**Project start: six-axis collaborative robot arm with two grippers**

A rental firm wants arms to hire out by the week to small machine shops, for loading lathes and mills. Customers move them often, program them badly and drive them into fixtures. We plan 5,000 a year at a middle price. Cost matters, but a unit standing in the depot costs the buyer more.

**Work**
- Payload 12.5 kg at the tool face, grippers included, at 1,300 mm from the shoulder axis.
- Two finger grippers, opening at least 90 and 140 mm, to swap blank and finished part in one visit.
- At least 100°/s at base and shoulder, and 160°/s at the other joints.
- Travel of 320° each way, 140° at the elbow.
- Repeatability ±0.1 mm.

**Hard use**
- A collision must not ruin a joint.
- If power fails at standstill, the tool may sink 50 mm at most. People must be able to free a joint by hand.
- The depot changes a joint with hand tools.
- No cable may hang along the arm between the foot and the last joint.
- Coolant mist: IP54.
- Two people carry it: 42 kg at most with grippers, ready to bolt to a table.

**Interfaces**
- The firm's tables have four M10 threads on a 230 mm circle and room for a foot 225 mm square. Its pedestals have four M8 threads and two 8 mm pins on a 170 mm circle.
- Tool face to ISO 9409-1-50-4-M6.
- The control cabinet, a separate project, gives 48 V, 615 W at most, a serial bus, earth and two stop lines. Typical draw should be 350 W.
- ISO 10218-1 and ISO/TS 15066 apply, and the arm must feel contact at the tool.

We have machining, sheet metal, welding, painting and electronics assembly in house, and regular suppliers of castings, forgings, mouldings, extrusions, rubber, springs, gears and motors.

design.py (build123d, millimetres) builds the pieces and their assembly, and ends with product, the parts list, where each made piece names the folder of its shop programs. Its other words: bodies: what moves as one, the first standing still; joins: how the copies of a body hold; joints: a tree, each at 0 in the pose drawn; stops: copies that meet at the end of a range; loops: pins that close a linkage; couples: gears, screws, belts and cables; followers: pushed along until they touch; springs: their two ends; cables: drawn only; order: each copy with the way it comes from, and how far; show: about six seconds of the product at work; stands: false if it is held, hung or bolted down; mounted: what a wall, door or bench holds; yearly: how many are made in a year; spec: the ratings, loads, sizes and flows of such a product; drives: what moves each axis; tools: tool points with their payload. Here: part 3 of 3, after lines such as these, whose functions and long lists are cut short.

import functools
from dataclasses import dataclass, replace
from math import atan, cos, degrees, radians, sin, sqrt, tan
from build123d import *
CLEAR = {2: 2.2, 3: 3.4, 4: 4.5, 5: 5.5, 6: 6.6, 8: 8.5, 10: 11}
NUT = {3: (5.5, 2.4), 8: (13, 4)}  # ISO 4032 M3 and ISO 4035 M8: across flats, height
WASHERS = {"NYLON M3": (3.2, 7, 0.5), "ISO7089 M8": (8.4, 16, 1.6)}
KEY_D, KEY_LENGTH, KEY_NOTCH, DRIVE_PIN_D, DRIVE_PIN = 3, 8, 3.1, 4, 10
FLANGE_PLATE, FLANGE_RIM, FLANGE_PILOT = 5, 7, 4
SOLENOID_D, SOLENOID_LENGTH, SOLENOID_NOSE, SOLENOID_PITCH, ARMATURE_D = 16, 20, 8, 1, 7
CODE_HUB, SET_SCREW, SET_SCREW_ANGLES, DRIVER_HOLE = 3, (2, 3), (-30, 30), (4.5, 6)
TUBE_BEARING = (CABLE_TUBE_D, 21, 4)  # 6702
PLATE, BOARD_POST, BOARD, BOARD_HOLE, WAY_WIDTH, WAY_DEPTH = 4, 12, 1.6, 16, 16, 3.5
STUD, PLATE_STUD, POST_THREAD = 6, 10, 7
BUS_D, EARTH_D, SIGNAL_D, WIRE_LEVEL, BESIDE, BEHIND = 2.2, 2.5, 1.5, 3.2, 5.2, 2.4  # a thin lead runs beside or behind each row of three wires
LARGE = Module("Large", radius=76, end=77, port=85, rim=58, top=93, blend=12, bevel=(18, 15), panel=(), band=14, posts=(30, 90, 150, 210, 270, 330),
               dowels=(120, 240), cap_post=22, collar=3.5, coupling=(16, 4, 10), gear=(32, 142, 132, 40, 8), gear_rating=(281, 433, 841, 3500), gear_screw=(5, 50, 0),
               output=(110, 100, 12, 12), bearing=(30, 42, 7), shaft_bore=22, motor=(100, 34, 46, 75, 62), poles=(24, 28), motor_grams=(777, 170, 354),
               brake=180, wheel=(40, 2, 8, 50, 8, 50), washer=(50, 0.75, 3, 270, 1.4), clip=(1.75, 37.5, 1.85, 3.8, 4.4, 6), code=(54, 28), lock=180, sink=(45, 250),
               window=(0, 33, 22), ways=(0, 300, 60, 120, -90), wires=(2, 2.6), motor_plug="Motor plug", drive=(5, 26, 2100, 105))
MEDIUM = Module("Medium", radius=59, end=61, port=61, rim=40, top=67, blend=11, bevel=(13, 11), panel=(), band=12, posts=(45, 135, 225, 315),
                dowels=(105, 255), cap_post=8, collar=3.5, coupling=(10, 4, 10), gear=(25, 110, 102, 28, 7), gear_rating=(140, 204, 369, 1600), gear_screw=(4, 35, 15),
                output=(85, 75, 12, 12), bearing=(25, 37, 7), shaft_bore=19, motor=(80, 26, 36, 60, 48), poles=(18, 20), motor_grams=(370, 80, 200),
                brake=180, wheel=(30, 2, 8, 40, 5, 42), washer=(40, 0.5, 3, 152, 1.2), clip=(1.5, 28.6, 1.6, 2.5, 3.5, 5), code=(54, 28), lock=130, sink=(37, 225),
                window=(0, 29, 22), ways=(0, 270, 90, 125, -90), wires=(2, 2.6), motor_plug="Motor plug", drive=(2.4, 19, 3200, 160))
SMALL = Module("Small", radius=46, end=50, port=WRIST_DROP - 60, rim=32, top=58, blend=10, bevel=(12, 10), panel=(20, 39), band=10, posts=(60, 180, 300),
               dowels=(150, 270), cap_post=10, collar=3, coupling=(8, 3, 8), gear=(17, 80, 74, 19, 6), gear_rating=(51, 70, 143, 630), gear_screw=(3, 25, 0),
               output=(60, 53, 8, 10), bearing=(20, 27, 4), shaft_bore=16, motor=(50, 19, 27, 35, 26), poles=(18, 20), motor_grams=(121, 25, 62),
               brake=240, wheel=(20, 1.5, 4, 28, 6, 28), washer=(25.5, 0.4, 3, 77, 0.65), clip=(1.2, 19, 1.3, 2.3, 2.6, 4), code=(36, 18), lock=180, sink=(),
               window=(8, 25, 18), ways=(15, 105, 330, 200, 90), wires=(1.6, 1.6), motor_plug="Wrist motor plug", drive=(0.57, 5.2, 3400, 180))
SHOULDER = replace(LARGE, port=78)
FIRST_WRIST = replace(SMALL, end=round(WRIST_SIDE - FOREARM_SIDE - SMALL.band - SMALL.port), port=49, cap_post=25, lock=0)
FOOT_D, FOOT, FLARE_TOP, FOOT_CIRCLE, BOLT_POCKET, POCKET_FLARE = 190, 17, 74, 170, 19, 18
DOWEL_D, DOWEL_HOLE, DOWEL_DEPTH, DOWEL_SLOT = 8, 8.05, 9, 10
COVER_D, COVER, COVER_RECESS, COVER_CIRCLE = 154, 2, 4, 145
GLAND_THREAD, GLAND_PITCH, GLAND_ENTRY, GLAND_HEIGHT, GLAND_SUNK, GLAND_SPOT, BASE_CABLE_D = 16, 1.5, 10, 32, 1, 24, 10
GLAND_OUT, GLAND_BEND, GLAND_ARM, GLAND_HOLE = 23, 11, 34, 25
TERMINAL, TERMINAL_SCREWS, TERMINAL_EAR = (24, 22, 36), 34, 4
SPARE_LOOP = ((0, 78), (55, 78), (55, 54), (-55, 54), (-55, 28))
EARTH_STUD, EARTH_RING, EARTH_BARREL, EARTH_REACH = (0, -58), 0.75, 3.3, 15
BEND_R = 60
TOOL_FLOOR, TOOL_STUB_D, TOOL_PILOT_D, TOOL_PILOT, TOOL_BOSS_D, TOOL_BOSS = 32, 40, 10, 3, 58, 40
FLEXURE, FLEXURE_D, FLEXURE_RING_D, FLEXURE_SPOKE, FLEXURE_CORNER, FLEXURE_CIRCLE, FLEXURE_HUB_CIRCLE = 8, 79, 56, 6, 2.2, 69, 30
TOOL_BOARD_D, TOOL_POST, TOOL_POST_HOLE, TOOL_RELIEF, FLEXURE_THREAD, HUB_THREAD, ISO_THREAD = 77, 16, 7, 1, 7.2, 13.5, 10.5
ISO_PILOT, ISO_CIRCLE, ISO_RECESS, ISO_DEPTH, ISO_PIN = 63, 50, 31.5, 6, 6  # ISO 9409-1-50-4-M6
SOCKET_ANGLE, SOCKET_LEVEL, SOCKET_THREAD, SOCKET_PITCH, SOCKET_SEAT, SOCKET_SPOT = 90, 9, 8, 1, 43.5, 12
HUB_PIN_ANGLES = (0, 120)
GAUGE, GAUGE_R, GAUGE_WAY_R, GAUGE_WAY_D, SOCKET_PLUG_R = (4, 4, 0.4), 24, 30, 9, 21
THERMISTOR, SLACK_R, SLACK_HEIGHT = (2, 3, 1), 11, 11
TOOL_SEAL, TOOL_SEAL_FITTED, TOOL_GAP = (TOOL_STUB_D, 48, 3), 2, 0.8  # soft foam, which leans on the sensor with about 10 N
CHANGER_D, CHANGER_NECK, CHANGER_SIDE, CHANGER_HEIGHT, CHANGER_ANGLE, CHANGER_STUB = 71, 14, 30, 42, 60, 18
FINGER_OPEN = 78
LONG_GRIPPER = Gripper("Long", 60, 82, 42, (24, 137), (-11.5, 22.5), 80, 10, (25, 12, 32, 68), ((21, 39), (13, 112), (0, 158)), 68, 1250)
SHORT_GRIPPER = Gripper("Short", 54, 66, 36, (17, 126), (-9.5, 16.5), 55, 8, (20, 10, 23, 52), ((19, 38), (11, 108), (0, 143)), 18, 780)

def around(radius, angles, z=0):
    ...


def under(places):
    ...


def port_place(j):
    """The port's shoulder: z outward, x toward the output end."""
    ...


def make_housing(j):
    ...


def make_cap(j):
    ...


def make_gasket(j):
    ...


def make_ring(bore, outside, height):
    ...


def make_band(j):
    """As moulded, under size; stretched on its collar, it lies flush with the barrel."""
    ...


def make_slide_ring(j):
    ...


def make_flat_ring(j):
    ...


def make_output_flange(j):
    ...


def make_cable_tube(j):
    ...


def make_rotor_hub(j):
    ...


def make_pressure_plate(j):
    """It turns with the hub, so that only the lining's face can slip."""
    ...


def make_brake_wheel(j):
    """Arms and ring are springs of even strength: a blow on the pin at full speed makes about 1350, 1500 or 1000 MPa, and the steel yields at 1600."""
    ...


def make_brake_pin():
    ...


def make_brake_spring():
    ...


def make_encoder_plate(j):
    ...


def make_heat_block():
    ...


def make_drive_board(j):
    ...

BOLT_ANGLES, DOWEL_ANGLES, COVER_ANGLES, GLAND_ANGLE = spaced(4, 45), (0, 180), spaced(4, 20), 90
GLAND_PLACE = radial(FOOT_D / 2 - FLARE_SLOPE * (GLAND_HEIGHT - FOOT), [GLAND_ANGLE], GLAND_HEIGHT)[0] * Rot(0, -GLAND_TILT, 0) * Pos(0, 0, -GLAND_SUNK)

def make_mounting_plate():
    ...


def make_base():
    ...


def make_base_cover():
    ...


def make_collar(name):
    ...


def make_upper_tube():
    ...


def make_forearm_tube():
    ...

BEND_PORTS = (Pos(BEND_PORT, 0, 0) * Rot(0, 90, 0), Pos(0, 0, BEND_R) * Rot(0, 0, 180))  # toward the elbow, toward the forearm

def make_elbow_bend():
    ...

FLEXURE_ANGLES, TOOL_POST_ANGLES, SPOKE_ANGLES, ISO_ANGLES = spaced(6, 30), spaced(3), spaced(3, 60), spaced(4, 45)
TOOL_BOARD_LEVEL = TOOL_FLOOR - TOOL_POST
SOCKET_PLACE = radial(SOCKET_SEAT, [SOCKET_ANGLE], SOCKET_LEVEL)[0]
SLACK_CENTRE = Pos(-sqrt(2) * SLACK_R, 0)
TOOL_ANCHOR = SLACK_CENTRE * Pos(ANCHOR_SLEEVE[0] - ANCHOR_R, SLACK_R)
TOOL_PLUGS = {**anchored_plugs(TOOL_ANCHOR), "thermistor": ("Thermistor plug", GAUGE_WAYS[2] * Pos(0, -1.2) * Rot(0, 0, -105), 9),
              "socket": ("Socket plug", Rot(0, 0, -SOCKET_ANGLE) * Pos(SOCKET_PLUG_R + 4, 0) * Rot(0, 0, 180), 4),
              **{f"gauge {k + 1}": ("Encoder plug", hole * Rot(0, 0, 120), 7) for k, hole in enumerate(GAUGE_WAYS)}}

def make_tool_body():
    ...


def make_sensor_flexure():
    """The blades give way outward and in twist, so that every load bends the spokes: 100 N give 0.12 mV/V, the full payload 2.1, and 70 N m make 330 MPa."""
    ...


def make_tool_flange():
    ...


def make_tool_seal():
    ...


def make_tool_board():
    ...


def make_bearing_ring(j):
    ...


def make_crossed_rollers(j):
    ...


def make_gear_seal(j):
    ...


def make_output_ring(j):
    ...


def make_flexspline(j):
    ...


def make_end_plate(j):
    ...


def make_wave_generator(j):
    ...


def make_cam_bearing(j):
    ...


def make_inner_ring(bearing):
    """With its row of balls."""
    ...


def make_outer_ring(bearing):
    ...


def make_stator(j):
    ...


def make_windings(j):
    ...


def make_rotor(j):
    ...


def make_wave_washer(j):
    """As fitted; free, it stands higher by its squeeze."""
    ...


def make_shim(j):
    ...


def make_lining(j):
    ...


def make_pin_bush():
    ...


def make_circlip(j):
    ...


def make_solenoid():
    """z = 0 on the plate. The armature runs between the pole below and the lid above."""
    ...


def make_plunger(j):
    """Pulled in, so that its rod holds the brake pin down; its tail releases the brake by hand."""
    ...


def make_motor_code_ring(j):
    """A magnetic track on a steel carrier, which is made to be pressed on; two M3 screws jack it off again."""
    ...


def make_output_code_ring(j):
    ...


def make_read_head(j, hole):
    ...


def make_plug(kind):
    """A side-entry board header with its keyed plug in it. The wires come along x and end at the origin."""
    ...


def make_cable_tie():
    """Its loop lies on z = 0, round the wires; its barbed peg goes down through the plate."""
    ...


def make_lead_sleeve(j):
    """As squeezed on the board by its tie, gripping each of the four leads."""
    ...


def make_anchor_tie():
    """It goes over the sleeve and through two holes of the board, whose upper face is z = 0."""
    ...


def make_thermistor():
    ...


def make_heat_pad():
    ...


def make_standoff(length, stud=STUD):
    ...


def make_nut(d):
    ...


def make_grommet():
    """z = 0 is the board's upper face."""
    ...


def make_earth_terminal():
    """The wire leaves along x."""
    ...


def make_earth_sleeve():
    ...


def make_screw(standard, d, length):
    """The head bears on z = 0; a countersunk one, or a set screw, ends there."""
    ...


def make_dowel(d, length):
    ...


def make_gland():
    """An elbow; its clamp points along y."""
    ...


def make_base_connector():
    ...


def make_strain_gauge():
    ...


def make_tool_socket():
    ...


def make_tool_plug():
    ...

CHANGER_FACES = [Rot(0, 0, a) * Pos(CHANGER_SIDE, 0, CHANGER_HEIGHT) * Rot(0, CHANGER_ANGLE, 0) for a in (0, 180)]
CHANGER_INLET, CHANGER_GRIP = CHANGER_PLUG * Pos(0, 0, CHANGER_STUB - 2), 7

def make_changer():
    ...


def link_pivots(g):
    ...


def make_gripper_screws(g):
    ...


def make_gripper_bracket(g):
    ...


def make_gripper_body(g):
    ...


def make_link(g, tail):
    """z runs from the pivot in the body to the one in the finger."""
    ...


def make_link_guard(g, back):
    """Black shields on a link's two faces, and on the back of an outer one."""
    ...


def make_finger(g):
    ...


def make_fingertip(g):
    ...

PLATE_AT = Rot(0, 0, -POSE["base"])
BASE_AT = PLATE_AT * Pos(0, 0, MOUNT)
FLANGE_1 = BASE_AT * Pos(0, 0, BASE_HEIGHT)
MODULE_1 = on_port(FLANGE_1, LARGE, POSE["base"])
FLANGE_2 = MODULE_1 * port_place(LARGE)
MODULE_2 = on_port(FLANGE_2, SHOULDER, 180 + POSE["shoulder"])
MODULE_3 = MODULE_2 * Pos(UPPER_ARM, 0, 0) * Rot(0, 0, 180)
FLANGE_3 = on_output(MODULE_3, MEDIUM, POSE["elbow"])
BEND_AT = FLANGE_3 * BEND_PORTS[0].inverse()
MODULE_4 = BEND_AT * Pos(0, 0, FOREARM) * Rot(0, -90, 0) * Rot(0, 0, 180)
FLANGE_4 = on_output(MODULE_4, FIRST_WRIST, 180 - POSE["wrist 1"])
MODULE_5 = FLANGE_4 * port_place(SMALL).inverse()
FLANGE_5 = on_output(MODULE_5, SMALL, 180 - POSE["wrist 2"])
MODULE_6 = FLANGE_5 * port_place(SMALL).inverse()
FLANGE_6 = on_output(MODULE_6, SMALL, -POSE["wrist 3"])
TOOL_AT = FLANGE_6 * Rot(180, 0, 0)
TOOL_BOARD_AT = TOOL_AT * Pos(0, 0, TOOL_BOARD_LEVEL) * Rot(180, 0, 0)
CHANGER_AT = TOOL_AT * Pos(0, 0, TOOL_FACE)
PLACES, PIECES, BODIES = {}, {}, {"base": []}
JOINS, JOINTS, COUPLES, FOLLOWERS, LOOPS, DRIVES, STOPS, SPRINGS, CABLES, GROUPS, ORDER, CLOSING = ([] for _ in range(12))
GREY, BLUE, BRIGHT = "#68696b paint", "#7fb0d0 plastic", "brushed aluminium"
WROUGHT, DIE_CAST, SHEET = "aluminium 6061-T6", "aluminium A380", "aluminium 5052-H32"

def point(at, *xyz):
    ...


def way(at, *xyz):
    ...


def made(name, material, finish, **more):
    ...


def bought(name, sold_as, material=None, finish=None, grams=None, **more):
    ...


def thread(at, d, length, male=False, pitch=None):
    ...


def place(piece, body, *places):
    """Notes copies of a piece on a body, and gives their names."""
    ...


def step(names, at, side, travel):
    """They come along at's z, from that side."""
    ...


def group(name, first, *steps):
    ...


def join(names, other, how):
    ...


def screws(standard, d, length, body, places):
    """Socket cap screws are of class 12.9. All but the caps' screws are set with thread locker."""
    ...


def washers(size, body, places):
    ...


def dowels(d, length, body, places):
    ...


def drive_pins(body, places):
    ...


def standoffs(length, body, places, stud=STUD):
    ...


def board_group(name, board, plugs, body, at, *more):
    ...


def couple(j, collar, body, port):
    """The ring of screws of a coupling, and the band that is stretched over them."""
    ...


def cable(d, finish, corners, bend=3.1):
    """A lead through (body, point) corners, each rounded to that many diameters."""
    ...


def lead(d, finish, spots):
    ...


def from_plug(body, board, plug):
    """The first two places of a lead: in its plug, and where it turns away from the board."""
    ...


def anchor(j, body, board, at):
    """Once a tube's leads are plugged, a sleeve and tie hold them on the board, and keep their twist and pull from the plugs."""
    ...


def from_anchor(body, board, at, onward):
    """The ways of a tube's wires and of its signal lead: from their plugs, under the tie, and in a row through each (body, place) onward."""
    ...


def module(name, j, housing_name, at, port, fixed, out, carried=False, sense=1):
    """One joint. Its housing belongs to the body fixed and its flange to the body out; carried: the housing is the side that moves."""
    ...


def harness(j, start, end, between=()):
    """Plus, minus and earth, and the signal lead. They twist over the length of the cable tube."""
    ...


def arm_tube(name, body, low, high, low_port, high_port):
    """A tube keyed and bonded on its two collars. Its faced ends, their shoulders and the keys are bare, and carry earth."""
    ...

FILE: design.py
def foot():
    plate = place(made("Mounting plate", WROUGHT, "#1e2022 paint"), "base", PLATE_AT)
    pins = join(dowels(DOWEL_D, 2 * DOWEL_D, "base", [BASE_AT * spot for spot in around(FOOT_CIRCLE / 2, DOWEL_ANGLES, -DOWEL_D)]), plate, "press")
    base, floor, side = place(made("Base", WROUGHT, BRIGHT), "base", BASE_AT), BASE_AT * Pos(0, 0, COVER_RECESS), BASE_AT * GLAND_PLACE
    gland = bought("Cable gland", "swivel elbow cable gland M16 x 1.5, cable 5 to 10 mm, IP68", "PA6", "black plastic", 14, threads=[thread(Pos(), GLAND_THREAD, GLAND_ENTRY, True, GLAND_PITCH)])
    block = bought("Base connector", "keyed connector block, 48 V 20 A, earth and bus, brass inserts", "PA6", "black plastic", 25,
                   threads=[thread(spot, 3, TERMINAL_EAR) for spot in around(TERMINAL_SCREWS / 2, (0, 180), TERMINAL_EAR)])
    stud, nut = floor * Pos(*EARTH_STUD), bought("Earth nut", "ISO4032 M3")
    lug, ring_at = "crimp ring terminal M3, red, 0.5-1.5 mm2", stud * Pos(0, 0, NUT[3][1]) * Rot(0, 0, 90)
    ring = [*place(bought("Earth terminal", lug, "copper, tinned", "tin", 0.4), "base", ring_at), *place(bought("Earth sleeve", lug, "pvc", "red plastic", 0.1), "base", ring_at)]
    cover = group("base cover", place(made("Base cover", SHEET, "aluminium"), "base", floor * Pos(0, 0, -COVER)), step(place(block, "base", floor), floor, 1, 20),
                  screws("ISO7380", 3, 6, "base", [floor * spot for spot in under(around(TERMINAL_SCREWS / 2, (0, 180), -COVER))]),
                  screws("ISO7380", 3, 8, "base", under([stud * Pos(0, 0, -COVER)])),
                  *[step(names, floor, 1, 20) for names in (place(nut, "base", stud), ring, place(nut, "base", ring_at * Pos(0, 0, EARTH_RING)))])
    closed = group("foot", base, step(place(gland, "base", side), side, 1, 30), step(cover, floor, -1, 60),
                   screws("ISO7380", 3, 8, "base", [floor * spot for spot in under(around(COVER_CIRCLE / 2, COVER_ANGLES, -COVER))]))
    bolts = [BASE_AT * spot for spot in around(FOOT_CIRCLE / 2, BOLT_ANGLES, FOOT)]
    ORDER.extend([{"put": plate}, step(pins, floor, 1, 20), step(closed, floor, 1, 30), washers("ISO7089 M8", "base", bolts),
                  screws("ISO4762", 8, 30, "base", [spot * Pos(0, 0, WASHERS["ISO7089 M8"][2]) for spot in bolts])])
    cable(EARTH_D, "green rubber", [("base", point(ring_at, x, 0, EARTH_BARREL / 2)) for x in (-EARTH_STUD[1] - TERMINAL[1] / 2, EARTH_REACH - 6)])
    # the sheath ends in the gland's clamp, and only the cores turn its corner; outside, the cable runs on for 6 m to the control box
    sheath = (0, GLAND_BEND + 5, GLAND_OUT)
    inside, corner = GLAND_PLACE * Pos(0, 0, -GLAND_HOLE - 5), point(side, 0, 75, GLAND_OUT)
    cable(3.5, "red rubber", [("base", p) for p in (point(BASE_AT, 0, TERMINAL[1] / 2, inside.position.Z), point(BASE_AT * inside), point(side, 0, 0, GLAND_OUT), point(side, *sheath))])
    cable(BASE_CABLE_D, "black rubber", [("base", p) for p in (point(side, *sheath), corner, (*corner[:2], 0))], 3.8)
    return base


def slack_loop():
    """From the tool board's tie the leads rise in an open loop to the axis; it gives the length that their twist asks."""
    corners = [SLACK_CENTRE * Rot(0, 0, 112.5 + 45 * k) * Pos(SLACK_R / cos(radians(22.5)), 0, BOARD + WIRE_LEVEL + (SLACK_HEIGHT - WIRE_LEVEL) * k / 4) * Rot(0, 0, -90) for k in range(5)]
    return [*corners, *[Pos(0, 0, z) * Rot(0, 0, 225) for z in (BOARD + SLACK_HEIGHT, TOOL_BOARD_LEVEL + SMALL.band - FLANGE_PLATE)]]


def tool_end():
    at, back = TOOL_AT, TOOL_FLOOR - FLEXURE
    behind = lambda r, angles, z: [at * spot for spot in under(around(r / 2, angles, z))]
    body, side = place(made("Tool body", WROUGHT, BRIGHT), "tool", at), at * SOCKET_PLACE
    flexure = place(made("Sensor flexure", "aluminium 7075-T6", "aluminium"), "tool", at * Pos(0, 0, back))
    # the gauges on opposite faces of a spoke make one bridge, which reads its bending; the thermistor's reading takes out the calibrated drift
    gauge = bought("Strain gauge", "foil strain gauge, two parallel grids of 1000 ohm, matched to aluminium", "polyimide", "orange plastic", 0.01)
    faces = [Rot(90 * k, 0, 0) * Pos(0, 0, -across / 2) for k, across in enumerate((FLEXURE, FLEXURE_SPOKE) * 2)]
    spots = [at * spoke * face for spoke in around(GAUGE_R, SPOKE_ANGLES, back + FLEXURE / 2) for face in faces]
    bead, bead_at = bought("Sensor thermistor", "NTC thermistor 10k, with leads", "epoxy", "black plastic", 0.01), at * around(GAUGE_WAY_R, SPOKE_ANGLES, back)[2]
    sensor = group("sensor", flexure, *[step(join(place(piece, "tool", spot), flexure, "glue"), spot, -1, 3) for piece, spot in (*[(gauge, spot) for spot in spots], (bead, bead_at))])
    socket = bought("Tool socket", "circular connector M8, 8 poles, sealed panel socket, 24 V 2 A", "brass", "nickel", 5,
                    threads=[thread(Pos(), SOCKET_THREAD, 8, True, SOCKET_PITCH), thread(Pos(0, 0, 7), SOCKET_THREAD, 5, True, SOCKET_PITCH)])
    plug = bought("Tool plug", "cable plug M8, 8 poles, 24 V 2 A", "TPU", "#5f9c78 plastic", 8, threads=[thread(Pos(0, 0, 8), SOCKET_THREAD, 6, False, SOCKET_PITCH)])
    flange = place(made("Tool flange", WROUGHT, BRIGHT), "tool", at)
    pins = join(drive_pins("tool", [at * spot for spot in around(FLEXURE_HUB_CIRCLE / 2, HUB_PIN_ANGLES, TOOL_FLOOR - DRIVE_PIN / 2)]), flange, "press")
    pinned = group("tool flange", flange, step(pins, at, -1, 15))
    unit = group("tool end", body, step(sensor, at, -1, 50), screws("ISO4762", 4, 14, "tool", behind(FLEXURE_CIRCLE, FLEXURE_ANGLES, back)),
                 step(place(made("Tool seal", "foam", "black rubber"), "tool", at * Pos(0, 0, TOOL_BOSS - TOOL_SEAL_FITTED)), at, 1, 20),
                 step(pinned, at, 1, 30), screws("ISO4762", 5, 20, "tool", behind(FLEXURE_HUB_CIRCLE, FLEXURE_ANGLES, back)),
                 standoffs(TOOL_POST, "tool", behind(FLEXURE_CIRCLE, TOOL_POST_ANGLES, TOOL_FLOOR)), step(board_group("tool board", "Tool board", TOOL_PLUGS, "tool", TOOL_BOARD_AT), at, -1, 40),
                 screws("ISO7380", 3, 6, "tool", behind(FLEXURE_CIRCLE, TOOL_POST_ANGLES, TOOL_BOARD_LEVEL - BOARD)), step(place(socket, "tool", side), side, 1, 20),
                 *anchor(SMALL, "tool", "Tool board", TOOL_BOARD_AT * TOOL_ANCHOR))
    inlet, neck = CHANGER_AT * CHANGER_INLET, CHANGER_NECK / 2
    plugs = [step(place(plug, "tool", end), end, 1, 10) for end in (side, inlet)]
    lead(SIGNAL_D, "grey rubber", [*from_plug("tool", TOOL_BOARD_AT, TOOL_PLUGS["socket"]), *[("tool", side * Pos(0, 0, z)) for z in (-11, -8)]])
    for k, spoke in enumerate(around(GAUGE_R, SPOKE_ANGLES, back)):  # one lead of six cores serves both bridges of a spoke
        ends = [("tool", at * spoke * Pos(x, 0, z)) for x, z in ((GAUGE_WAY_R - GAUGE_R, -2), (0, -0.8))]
        lead(1, "grey rubber", from_plug("tool", TOOL_BOARD_AT, TOOL_PLUGS[f"gauge {k + 1}"]) + ends)
    lead(1, "grey rubber", [*from_plug("tool", TOOL_BOARD_AT, TOOL_PLUGS["thermistor"]), ("tool", bead_at * Pos(0, 1.2, -THERMISTOR[2]))])
    loop = [point(side, 0, 0, 20), point(side, 0, 0, 33), point(at, -8, 80, 30), point(at, -34, 48, 48), *[point(CHANGER_AT, x, y, neck) for x, y in ((-46, 12), (-34, -36), (0, -50))],
            point(inlet, 0, 0, 38), point(inlet, 0, 0, 20)]
    cable(4.5, "black rubber", [("tool", p) for p in loop], 3.2)
    return unit, body, plugs

def gripper(g, at, changer):
    name, unit = f"{g.size.lower()} gripper", f"two-finger servo gripper, electric actuator with lead screw, {round(2 * g.link, -1)} stroke, 24 V 0.6 A"

    def part(piece, share, material="aluminium", finish="#c4c6c8 paint"):
        return bought(f"{g.size} {piece}", unit, material, finish, round(share * g.grams))

    bracket = join(place(part("gripper bracket", 0.22), "tool", at), changer, "snap")  # the changer's hook and spring latch
    body = place(part("gripper body", 0.538), "tool", at)
    names, links = bracket + body + place(part("cover screws", 0.002, "steel", "grey steel"), "tool", at), []
    for joint, side in ((name, at), (f"{name} mate", at * Rot(0, 0, 180))):
        outer, inner = (side * Pos(p) * Rot(-g.angle, 0, 0) for p in link_pivots(g))
        finger, axis = outer * Pos(0, 0, g.link) * Rot(g.angle, 0, 0), way(side, -1, 0, 0)
        links += place(part("outer link", 0.04), f"{joint} link", outer)
        names += [links[-1], *place(part("outer guard", 0.004, "PA6", "black plastic"), f"{joint} link", outer),
                  *place(part("inner link", 0.04), f"{joint} strut", inner), *place(part("inner guard", 0.002, "PA6", "black plastic"), f"{joint} strut", inner),
                  *place(part("finger", 0.02), f"{joint} finger", finger), *place(part("fingertip", 0.014, "rubber", "black rubber"), f"{joint} finger", finger)]
        JOINTS.extend([{"name": joint, "type": "hinge", "on": "tool", "moves": f"{joint} link", "at": point(outer), "axis": axis, "range": [-g.angle, FINGER_OPEN - g.angle]},
                       {"name": f"{joint} strut", "type": "hinge", "on": "tool", "moves": f"{joint} strut", "at": point(inner), "axis": axis},
                       {"name": f"{joint} finger", "type": "hinge", "on": f"{joint} link", "moves": f"{joint} finger", "at": point(finger), "axis": axis}])
        LOOPS.append({"between": [f"{joint} strut", f"{joint} finger"], "at": point(inner, 0, 0, g.link), "axis": axis})
    COUPLES.append({"follows": f"{name} mate", "drive": name, "ratio": 1, "between": links[::-1], "unit": True})  # both fingers ride on one nut
    grip = {55: 40, 80: 120}[g.link] * 2 * g.link / 1000  # both fingers at the rated gripping force
    DRIVES.append({"joint": name, "by": body + links[:1], "rated": grip, "peak": grip, "speed": 60})
    CLOSING.append(step(names, at, 1, 30))


def lay_out():
    base = foot()
    first = module("base", LARGE, "Base housing", MODULE_1, FLANGE_1, "shoulder", "base", carried=True)
    second = module("shoulder", SHOULDER, "Shoulder housing", MODULE_2, FLANGE_2, "upper arm", "shoulder", carried=True)
    third = module("elbow", MEDIUM, "Elbow housing", MODULE_3, FLANGE_3, "upper arm", "forearm")
    fourth = module("wrist 1", FIRST_WRIST, "First wrist housing", MODULE_4, FLANGE_4, "forearm", "first wrist", sense=-1)
    fifth = module("wrist 2", SMALL, "Wrist housing", MODULE_5, FLANGE_5, "first wrist", "second wrist", sense=-1)
    sixth = module("wrist 3", SMALL, "Wrist housing", MODULE_6, FLANGE_6, "second wrist", "tool", sense=-1)
    upper_ports = MODULE_2 * port_place(SHOULDER), MODULE_3 * port_place(MEDIUM)
    fore_ports = BEND_AT * BEND_PORTS[1], MODULE_4 * port_place(FIRST_WRIST)
    upper = arm_tube("Upper tube", "upper arm", "Shoulder collar", "Elbow collar", *upper_ports)
    fore = arm_tube("Forearm tube", "forearm", "Forearm collar", "Wrist collar", *fore_ports)
    bend = place(made("Elbow bend", "aluminium A356", GREY), "forearm", BEND_AT)
    tool, tool_body, plugs = tool_end()
    # with the upper arm laid level, these screws clear the base joint, so the tube also comes off by itself
    shoulder = group("shoulder with tube", second["unit"], step(upper, upper_ports[0], 1, 40), *couple(LARGE, second["housing"], "upper arm", upper_ports[0]))
    for unit, side, j, collar, body, port in (
            (first["unit"], 1, LARGE, base, "base", FLANGE_1), (shoulder, 1, LARGE, first["housing"], "shoulder", FLANGE_2),
            (third["unit"], -1, MEDIUM, third["housing"], "upper arm", upper_ports[1]),
            (bend, -1, MEDIUM, bend, "forearm", FLANGE_3), (fore, 1, MEDIUM, bend, "forearm", fore_ports[0]),
            (fourth["unit"], -1, SMALL, fourth["housing"], "forearm", fore_ports[1]), (fifth["unit"], -1, SMALL, fifth["housing"], "first wrist", FLANGE_4),
            (sixth["unit"], -1, SMALL, sixth["housing"], "second wrist", FLANGE_5), (tool, -1, SMALL, tool_body, "tool", FLANGE_6)):
        ORDER.extend([step(unit, port, side, 40), *couple(j, collar, body, port)])

    pin = dowels(ISO_PIN, 2 * ISO_PIN, "tool", [CHANGER_AT * spot for spot in around(ISO_CIRCLE / 2, [90], -ISO_PIN)])
    changer = place(bought("Dual changer", "dual quick changer for ISO 9409-1-50-4-M6, with spring contacts 24 V 2 A", "aluminium", "#b4b6b8 paint", 410,
                           threads=[thread(CHANGER_INLET * Pos(0, 0, 7), SOCKET_THREAD, 5, True, SOCKET_PITCH)]), "tool", CHANGER_AT)
    CLOSING.extend([step(group("changer", changer, step(join(pin, changer, "press"), TOOL_AT, -1, 15)), TOOL_AT, 1, 20),
                    screws("ISO4762", 6, 16, "tool", [CHANGER_AT * spot for spot in around(ISO_CIRCLE / 2, ISO_ANGLES, CHANGER_GRIP)]), *plugs])
    for g, face in zip((SHORT_GRIPPER, LONG_GRIPPER), CHANGER_FACES):
        gripper(g, CHANGER_AT * face, changer)

    # Each harness is plugged at its hidden end first; its other plugs go through tube and window one by one, and in under the next cap.
    # The first lies in a loop in the foot, so that it can be drawn out of the open base.
    spare = [("base", BASE_AT * Rot(0, 0, 180) * Pos(x, 0, z)) for x, z in SPARE_LOOP]
    inlet = BASE_AT * Rot(0, 0, 180) * Pos(-TERMINAL[0] / 2, 0, SPARE_LOOP[-1][1])
    harness(LARGE, first["tube"], ([("base", inlet)], [("base", inlet * Pos(0, BESIDE))]), spare)
    harness(LARGE, first["port"], second["tube"])
    harness(MEDIUM, second["port"], third["port"])
    harness(SMALL, third["tube"], fourth["port"], [("forearm", BEND_AT * Pos(BEND_R / 2, 0, 0)), ("forearm", BEND_AT * Pos(0, 0, BEND_R / 2))])
    harness(SMALL, fourth["tube"], fifth["port"])
    harness(SMALL, fifth["tube"], sixth["port"])
    harness(SMALL, [spots[:-1] for spots in sixth["tube"]], from_anchor("tool", TOOL_BOARD_AT, TOOL_ANCHOR, [("tool", TOOL_BOARD_AT * spot) for spot in slack_loop()]))


lay_out()


def copies(piece, shape):
    return [at * shape for at in PLACES[piece]]


if __name__ == "__main__":
    assembly = Compound(children=[
        *copies("Mounting plate", make_mounting_plate()),  # Mounting plate
        *copies("Dowel 8x16", make_dowel(8, 16)),  # Dowel 8x16
        *copies("Base", make_base()),  # Base
        *copies("Base cover", make_base_cover()),  # Base cover
        *copies("Base connector", make_base_connector()),  # Base connector
        *copies("Button screw M3x6", make_screw("ISO7380", 3, 6)),  # Button screw M3x6
        *copies("Cable gland", make_gland()),  # Cable gland
        *copies("Button screw M3x8", make_screw("ISO7380", 3, 8)),  # Button screw M3x8
        *copies("Cap screw M8x30", make_screw("ISO4762", 8, 30)),  # Cap screw M8x30
        *copies("Washer M8", make_ring(*WASHERS["ISO7089 M8"])),  # Washer M8
        *copies("Earth nut", make_nut(3)),  # Earth nut
        *copies("Earth terminal", make_earth_terminal()),  # Earth terminal
        *copies("Earth sleeve", make_earth_sleeve()),  # Earth sleeve
        *copies("Base housing", make_housing(LARGE)),  # Base housing
        *copies("Large stator", make_stator(LARGE)),  # Large stator
        *copies("Large windings", make_windings(LARGE)),  # Large windings
        *copies("Large wave generator", make_wave_generator(LARGE)),  # Large wave generator
        *copies("Large output ring", make_output_ring(LARGE)),  # Large output ring
        *copies("Large flexspline", make_flexspline(LARGE)),  # Large flexspline
        *copies("Large cam bearing", make_cam_bearing(LARGE)),  # Large cam bearing
        *copies("Large bearing ring", make_bearing_ring(LARGE)),  # Large bearing ring
        *copies("Large crossed rollers", make_crossed_rollers(LARGE)),  # Large crossed rollers
        *copies("Large gear seal", make_gear_seal(LARGE)),  # Large gear seal
        *copies("Large end plate", make_end_plate(LARGE)),  # Large end plate
        *copies("Large inner ring", make_inner_ring(LARGE.bearing)),  # Large inner ring
        *copies("Large outer ring", make_outer_ring(LARGE.bearing)),  # Large outer ring
        *copies("Large rotor hub", make_rotor_hub(LARGE)),  # Large rotor hub
        *copies("Large rotor", make_rotor(LARGE)),  # Large rotor
        *copies("Large output flange", make_output_flange(LARGE)),  # Large output flange
        *copies("Large cable tube", make_cable_tube(LARGE)),  # Large cable tube
        *copies("Dowel 3x8", make_dowel(3, 8)),  # Dowel 3x8
        *copies("Drive pin", make_dowel(DRIVE_PIN_D, DRIVE_PIN)),  # Drive pin
        *copies("Pin bush", make_pin_bush()),  # Pin bush
        *copies("Brake spring", make_brake_spring()),  # Brake spring
        *copies("Brake pin", make_brake_pin()),  # Brake pin
        *copies("Large brake wheel", make_brake_wheel(LARGE)),  # Large brake wheel
        *copies("Large wave washer", make_wave_washer(LARGE)),  # Large wave washer
        *copies("Large shim", make_shim(LARGE)),  # Large shim
        *copies("Large pressure plate", make_pressure_plate(LARGE)),  # Large pressure plate
        *copies("Large lining", make_lining(LARGE)),  # Large lining
        *copies("Large circlip", make_circlip(LARGE)),  # Large circlip
        *copies("Brake solenoid", make_solenoid()),  # Brake solenoid
        *copies("Large plunger", make_plunger(LARGE)),  # Large plunger
        *copies("Large motor encoder ring", make_motor_code_ring(LARGE)),  # Large motor encoder ring
        *copies("Large output encoder ring", make_output_code_ring(LARGE)),  # Large output encoder ring
        *copies("Large encoder plate", make_encoder_plate(LARGE)),  # Large encoder plate
        *copies("Tube bearing outer ring", make_outer_ring(TUBE_BEARING)),  # Tube bearing outer ring
        *copies("Tube bearing inner ring", make_inner_ring(TUBE_BEARING)),  # Tube bearing inner ring
        *copies("Cable tie", make_cable_tie()),  # Cable tie
        *copies("Anchor tie", make_anchor_tie()),  # Anchor tie
        *copies("Large lead sleeve", make_lead_sleeve(LARGE)),  # Large lead sleeve
        *copies("Small lead sleeve", make_lead_sleeve(SMALL)),  # Small lead sleeve
        *copies("Heat block", make_heat_block()),  # Heat block
        *copies("Heat pad", make_heat_pad()),  # Heat pad
        *copies("Button screw M3x10", make_screw("ISO7380", 3, 10)),  # Button screw M3x10
        *copies("Large motor read head", make_read_head(LARGE, 2)),  # Large motor read head
        *copies("Large output read head", make_read_head(LARGE, CLEAR[2])),  # Large output read head
        *copies("Cap screw M2x10", make_screw("ISO4762", 2, 10)),  # Cap screw M2x10
        *copies("Set screw M2x3", make_screw("ISO4026", *SET_SCREW)),  # Set screw M2x3
        *copies("Lock nut M8x1", make_nut(SOLENOID_NOSE)),  # Lock nut M8x1
        *copies("Grommet", make_grommet()),  # Grommet
        *copies("Washer M3", make_ring(*WASHERS["NYLON M3"])),  # Washer M3
        *copies("Large drive board", make_drive_board(LARGE)),  # Large drive board
        *copies("Bus plug", make_plug("Bus plug")),  # Bus plug
        *copies("Motor plug", make_plug("Motor plug")),  # Motor plug
        *copies("Encoder plug", make_plug("Encoder plug")),  # Encoder plug
        *copies("Brake plug", make_plug("Brake plug")),  # Brake plug
        *copies("Signal plug", make_plug("Signal plug")),  # Signal plug
        *copies("Thermistor plug", make_plug("Thermistor plug")),  # Thermistor plug
        *copies("Wrist motor plug", make_plug("Wrist motor plug")),  # Wrist motor plug
        *copies("Socket plug", make_plug("Socket plug")),  # Socket plug
        *copies("Cap screw M5x50", make_screw("ISO4762", 5, 50)),  # Cap screw M5x50
        *copies("Cap screw M5x12", make_screw("ISO4762", 5, 12)),  # Cap screw M5x12
        *copies("Standoff M3x10", make_standoff(10)),  # Standoff M3x10
        *copies("Standoff M3x22", make_standoff(22)),  # Standoff M3x22
        *copies("Standoff M3x12", make_standoff(12, PLATE_STUD)),  # Standoff M3x12
        *copies("Large slide ring", make_slide_ring(LARGE)),  # Large slide ring
        *copies("Large flat ring", make_flat_ring(LARGE)),  # Large flat ring
        *copies("Large gasket", make_gasket(LARGE)),  # Large gasket
        *copies("Large cap", make_cap(LARGE)),  # Large cap
        *copies("Shoulder housing", make_housing(SHOULDER)),  # Shoulder housing
        *copies("Elbow housing", make_housing(MEDIUM)),  # Elbow housing
        *copies("Medium stator", make_stator(MEDIUM)),  # Medium stator
        *copies("Medium windings", make_windings(MEDIUM)),  # Medium windings
        *copies("Medium wave generator", make_wave_generator(MEDIUM)),  # Medium wave generator
        *copies("Medium output ring", make_output_ring(MEDIUM)),  # Medium output ring
        *copies("Medium flexspline", make_flexspline(MEDIUM)),  # Medium flexspline
        *copies("Medium cam bearing", make_cam_bearing(MEDIUM)),  # Medium cam bearing
        *copies("Medium bearing ring", make_bearing_ring(MEDIUM)),  # Medium bearing ring
        *copies("Medium crossed rollers", make_crossed_rollers(MEDIUM)),  # Medium crossed rollers
        *copies("Medium gear seal", make_gear_seal(MEDIUM)),  # Medium gear seal
        *copies("Medium end plate", make_end_plate(MEDIUM)),  # Medium end plate
        *copies("Medium inner ring", make_inner_ring(MEDIUM.bearing)),  # Medium inner ring
        *copies("Medium outer ring", make_outer_ring(MEDIUM.bearing)),  # Medium outer ring
        *copies("Medium rotor hub", make_rotor_hub(MEDIUM)),  # Medium rotor hub
        *copies("Medium rotor", make_rotor(MEDIUM)),  # Medium rotor
        *copies("Medium output flange", make_output_flange(MEDIUM)),  # Medium output flange
        *copies("Medium cable tube", make_cable_tube(MEDIUM)),  # Medium cable tube
        *copies("Medium brake wheel", make_brake_wheel(MEDIUM)),  # Medium brake wheel
        *copies("Medium wave washer", make_wave_washer(MEDIUM)),  # Medium wave washer
        *copies("Medium shim", make_shim(MEDIUM)),  # Medium shim
        *copies("Medium pressure plate", make_pressure_plate(MEDIUM)),  # Medium pressure plate
        *copies("Medium lining", make_lining(MEDIUM)),  # Medium lining
        *copies("Medium circlip", make_circlip(MEDIUM)),  # Medium circlip
        *copies("Medium plunger", make_plunger(MEDIUM)),  # Medium plunger
        *copies("Medium encoder plate", make_encoder_plate(MEDIUM)),  # Medium encoder plate
        *copies("Medium drive board", make_drive_board(MEDIUM)),  # Medium drive board
        *copies("Cap screw M4x35", make_screw("ISO4762", 4, 35)),  # Cap screw M4x35
        *copies("Cap screw M4x12", make_screw("ISO4762", 4, 12)),  # Cap screw M4x12
        *copies("Medium slide ring", make_slide_ring(MEDIUM)),  # Medium slide ring
        *copies("Medium flat ring", make_flat_ring(MEDIUM)),  # Medium flat ring
        *copies("Medium gasket", make_gasket(MEDIUM)),  # Medium gasket
        *copies("Medium cap", make_cap(MEDIUM)),  # Medium cap
        *copies("First wrist housing", make_housing(FIRST_WRIST)),  # First wrist housing
        *copies("Small stator", make_stator(SMALL)),  # Small stator
        *copies("Small windings", make_windings(SMALL)),  # Small windings
        *copies("Small wave generator", make_wave_generator(SMALL)),  # Small wave generator
        *copies("Small output ring", make_output_ring(SMALL)),  # Small output ring
        *copies("Small flexspline", make_flexspline(SMALL)),  # Small flexspline
        *copies("Small cam bearing", make_cam_bearing(SMALL)),  # Small cam bearing
        *copies("Small bearing ring", make_bearing_ring(SMALL)),  # Small bearing ring
        *copies("Small crossed rollers", make_crossed_rollers(SMALL)),  # Small crossed rollers
        *copies("Small gear seal", make_gear_seal(SMALL)),  # Small gear seal
        *copies("Small end plate", make_end_plate(SMALL)),  # Small end plate
        *copies("Small inner ring", make_inner_ring(SMALL.bearing)),  # Small inner ring
        *copies("Small outer ring", make_outer_ring(SMALL.bearing)),  # Small outer ring
        *copies("Small rotor hub", make_rotor_hub(SMALL)),  # Small rotor hub
        *copies("Small rotor", make_rotor(SMALL)),  # Small rotor
        *copies("Small output flange", make_output_flange(SMALL)),  # Small output flange
        *copies("Small cable tube", make_cable_tube(SMALL)),  # Small cable tube
        *copies("Small brake wheel", make_brake_wheel(SMALL)),  # Small brake wheel
        *copies("Small wave washer", make_wave_washer(SMALL)),  # Small wave washer
        *copies("Small shim", make_shim(SMALL)),  # Small shim
        *copies("Small pressure plate", make_pressure_plate(SMALL)),  # Small pressure plate
        *copies("Small lining", make_lining(SMALL)),  # Small lining
        *copies("Small circlip", make_circlip(SMALL)),  # Small circlip
        *copies("Small plunger", make_plunger(SMALL)),  # Small plunger
        *copies("Small motor encoder ring", make_motor_code_ring(SMALL)),  # Small motor encoder ring
        *copies("Small output encoder ring", make_output_code_ring(SMALL)),  # Small output encoder ring
        *copies("Small encoder plate", make_encoder_plate(SMALL)),  # Small encoder plate
        *copies("Small motor read head", make_read_head(SMALL, 2)),  # Small motor read head
        *copies("Small output read head", make_read_head(SMALL, CLEAR[2])),  # Small output read head
        *copies("Small drive board", make_drive_board(SMALL)),  # Small drive board
        *copies("Cap screw M3x25", make_screw("ISO4762", 3, 25)),  # Cap screw M3x25
        *copies("Cap screw M3x10", make_screw("ISO4762", 3, 10)),  # Cap screw M3x10
        *copies("Standoff M3x25", make_standoff(25)),  # Standoff M3x25
        *copies("Small slide ring", make_slide_ring(SMALL)),  # Small slide ring
        *copies("Small flat ring", make_flat_ring(SMALL)),  # Small flat ring
        *copies("Small gasket", make_gasket(SMALL)),  # Small gasket
        *copies("Small cap", make_cap(SMALL)),  # Small cap
        *copies("Wrist housing", make_housing(SMALL)),  # Wrist housing
        *copies("Upper tube", make_upper_tube()),  # Upper tube
        *copies("Shoulder collar", make_collar("Shoulder collar")),  # Shoulder collar
        *copies("Elbow collar", make_collar("Elbow collar")),  # Elbow collar
        *copies("Forearm tube", make_forearm_tube()),  # Forearm tube
        *copies("Forearm collar", make_collar("Forearm collar")),  # Forearm collar
        *copies("Wrist collar", make_collar("Wrist collar")),  # Wrist collar
        *copies("Elbow bend", make_elbow_bend()),  # Elbow bend
        *copies("Tool body", make_tool_body()),  # Tool body
        *copies("Sensor flexure", make_sensor_flexure()),  # Sensor flexure
        *copies("Strain gauge", make_strain_gauge()),  # Strain gauge
        *copies("Sensor thermistor", make_thermistor()),  # Sensor thermistor
        *copies("Cap screw M4x14", make_screw("ISO4762", 4, 14)),  # Cap screw M4x14
        *copies("Cap screw M5x20", make_screw("ISO4762", 5, 20)),  # Cap screw M5x20
        *copies("Tool seal", make_tool_seal()),  # Tool seal
        *copies("Tool flange", make_tool_flange()),  # Tool flange
        *copies("Standoff M3x8", make_standoff(8)),  # Standoff M3x8
        *copies("Standoff M3x16", make_standoff(TOOL_POST)),  # Standoff M3x16
        *copies("Tool board", make_tool_board()),  # Tool board
        *copies("Tool socket", make_tool_socket()),  # Tool socket
        *copies("Tool plug", make_tool_plug()),  # Tool plug
        *copies("Countersunk screw M4x10", make_screw("ISO10642", 4, 10)),  # Countersunk screw M4x10
        *copies("Large band", make_band(LARGE)),  # Large band
        *copies("Medium band", make_band(MEDIUM)),  # Medium band
        *copies("Countersunk screw M3x8", make_screw("ISO10642", 3, 8)),  # Countersunk screw M3x8
        *copies("Small band", make_band(SMALL)),  # Small band
        *copies("Dowel 6x12", make_dowel(6, 12)),  # Dowel 6x12
        *copies("Dual changer", make_changer()),  # Dual changer
        *copies("Cap screw M6x16", make_screw("ISO4762", 6, 16)),  # Cap screw M6x16
        *copies("Short gripper bracket", make_gripper_bracket(SHORT_GRIPPER)),  # Short gripper bracket
        *copies("Short gripper body", make_gripper_body(SHORT_GRIPPER)),  # Short gripper body
        *copies("Short cover screws", make_gripper_screws(SHORT_GRIPPER)),  # Short cover screws
        *copies("Short outer link", make_link(SHORT_GRIPPER, True)),  # Short outer link
        *copies("Short outer guard", make_link_guard(SHORT_GRIPPER, True)),  # Short outer guard
        *copies("Short inner link", make_link(SHORT_GRIPPER, False)),  # Short inner link
        *copies("Short inner guard", make_link_guard(SHORT_GRIPPER, False)),  # Short inner guard
        *copies("Short finger", make_finger(SHORT_GRIPPER)),  # Short finger
        *copies("Short fingertip", make_fingertip(SHORT_GRIPPER)),  # Short fingertip
        *copies("Long gripper bracket", make_gripper_bracket(LONG_GRIPPER)),  # Long gripper bracket
        *copies("Long gripper body", make_gripper_body(LONG_GRIPPER)),  # Long gripper body
        *copies("Long cover screws", make_gripper_screws(LONG_GRIPPER)),  # Long cover screws
        *copies("Long outer link", make_link(LONG_GRIPPER, True)),  # Long outer link
        *copies("Long outer guard", make_link_guard(LONG_GRIPPER, True)),  # Long outer guard
        *copies("Long inner link", make_link(LONG_GRIPPER, False)),  # Long inner link
        *copies("Long inner guard", make_link_guard(LONG_GRIPPER, False)),  # Long inner guard
        *copies("Long finger", make_finger(LONG_GRIPPER)),  # Long finger
        *copies("Long fingertip", make_fingertip(LONG_GRIPPER)),  # Long fingertip
    ])

product = {
    "name": "Six-axis collaborative robot arm with two grippers",
    "yearly": 5000,
    "pieces": PIECES,
    "bodies": BODIES,
    "joins": JOINS,
    "joints": JOINTS,
    "couples": COUPLES,
    "followers": FOLLOWERS,
    "loops": LOOPS,
    "stops": STOPS,
    "springs": SPRINGS,
    "drives": DRIVES,
    # The 12.5 kg include changer and grippers; so loaded, at 1300 reach, shoulder and elbow carry 289 and 129 N m. The motors hold 328 and 158 without pause;
    # the drives are rated at the gears' limit for the average of a cycle. Here the 12.5 kg come on top of the grippers, which makes 320 and 146 N m
    "tools": [{"on": "Tool flange-1", "at": point(CHANGER_AT), "payload_kg": 12.5}],
    # 48 V, 13 A at most: from the fuse in the control box by the black base cable to the base connector, then by the red and black wires from board to board.
    # The controller shares these 615 W among the joints, so it slows a loaded move; holding the full load at full reach takes about 3 A.
    # What the motors feed back goes to the box's brake chopper, which opens at 54 V and lies on the arm's side of the contactor. Each board measures
    # the link, has polymer capacitors and a clamp diode, and shorts its motor at 58 V.
    # The green wire takes earth from the stud on the base's cover to a plated post hole of every board, and so to every housing and the tool end.
    # The white lead holds the RS-485 pair and two pulsed stop lines. Each line, through a timer of its own that rides over the test pulses, opens one of two switches
    # in series in the gate drivers' 12 V, 0.6 s after it drops; each of a board's two processors can open its switch at once, and reads the other's back at every start and stop.
    # At the stop button, a broken line or a failed supply the lines drop, and the joints ramp down, on their own energy if need be; then the bridges die and the pins rise.
    # Each brake solenoid hangs on the link (blue lead) behind two low-side switches in series, both read back, whose gates live on that switched 12 V.
    # It gets 48 V and 1 A for 0.1 s to pull in, and is then pulsed to a mean of 12 V.
    # 12 V, 0.3 A: a step-down converter on each board, for its regulators and gate drivers.
    # 5 V and 3.3 V, 0.15 A: regulators on each board, for its processors, current amplifiers, thermistors and both read heads (grey leads).
    # Each motor hangs on its board's bridge by three orange wires: 26 A and 34 at the peak in the large joints, 19 and 25 in the elbow, 5.2 and 10 in the wrists.
    # 0, 12 or 24 V, 2 A: a converter of its own on the tool board, with two inputs, two outputs and two analogue or bus lines to the tool socket (grey lead),
    # and by the black outside lead to the changer, whose spring contacts take plus, minus and bus to both grippers, 1.2 A together.
    # The force sensor's six bridges and its thermistor reach the tool board by thin grey leads. The cores of a signal lead are drawn as one
    "cables": CABLES,
    "order": GROUPS + ORDER + CLOSING,
    "show": [{"move": {"base": -25, "shoulder": 20, "elbow": 25, "wrist 1": -35, "wrist 2": -60}, "seconds": 1.5},
             {"move": {"long gripper": -50}, "seconds": 0.7},
             {"move": {"base": 45, "shoulder": 0, "elbow": 15, "wrist 1": -10, "wrist 2": 40, "wrist 3": -180, "short gripper": 45}, "seconds": 1.8},
             {"move": {"short gripper": 0, "long gripper": 0}, "seconds": 0.8},
             {"move": {"base": 0, "elbow": 0, "wrist 1": 0, "wrist 2": 0, "wrist 3": 0}, "seconds": 1.5}],
    "stands": False,
    "mounted": ["Mounting plate-1"],
    "spec": {"grams": 33500 + 2440 + 1500,  # the arm with its cable, changer and grippers, mounting plate
             "volts": 48, "watts": 350, "ip": 54, "mates": [["Tool flange-1", "PCD 50"], ["Base-1", "PCD 170"]]},
}
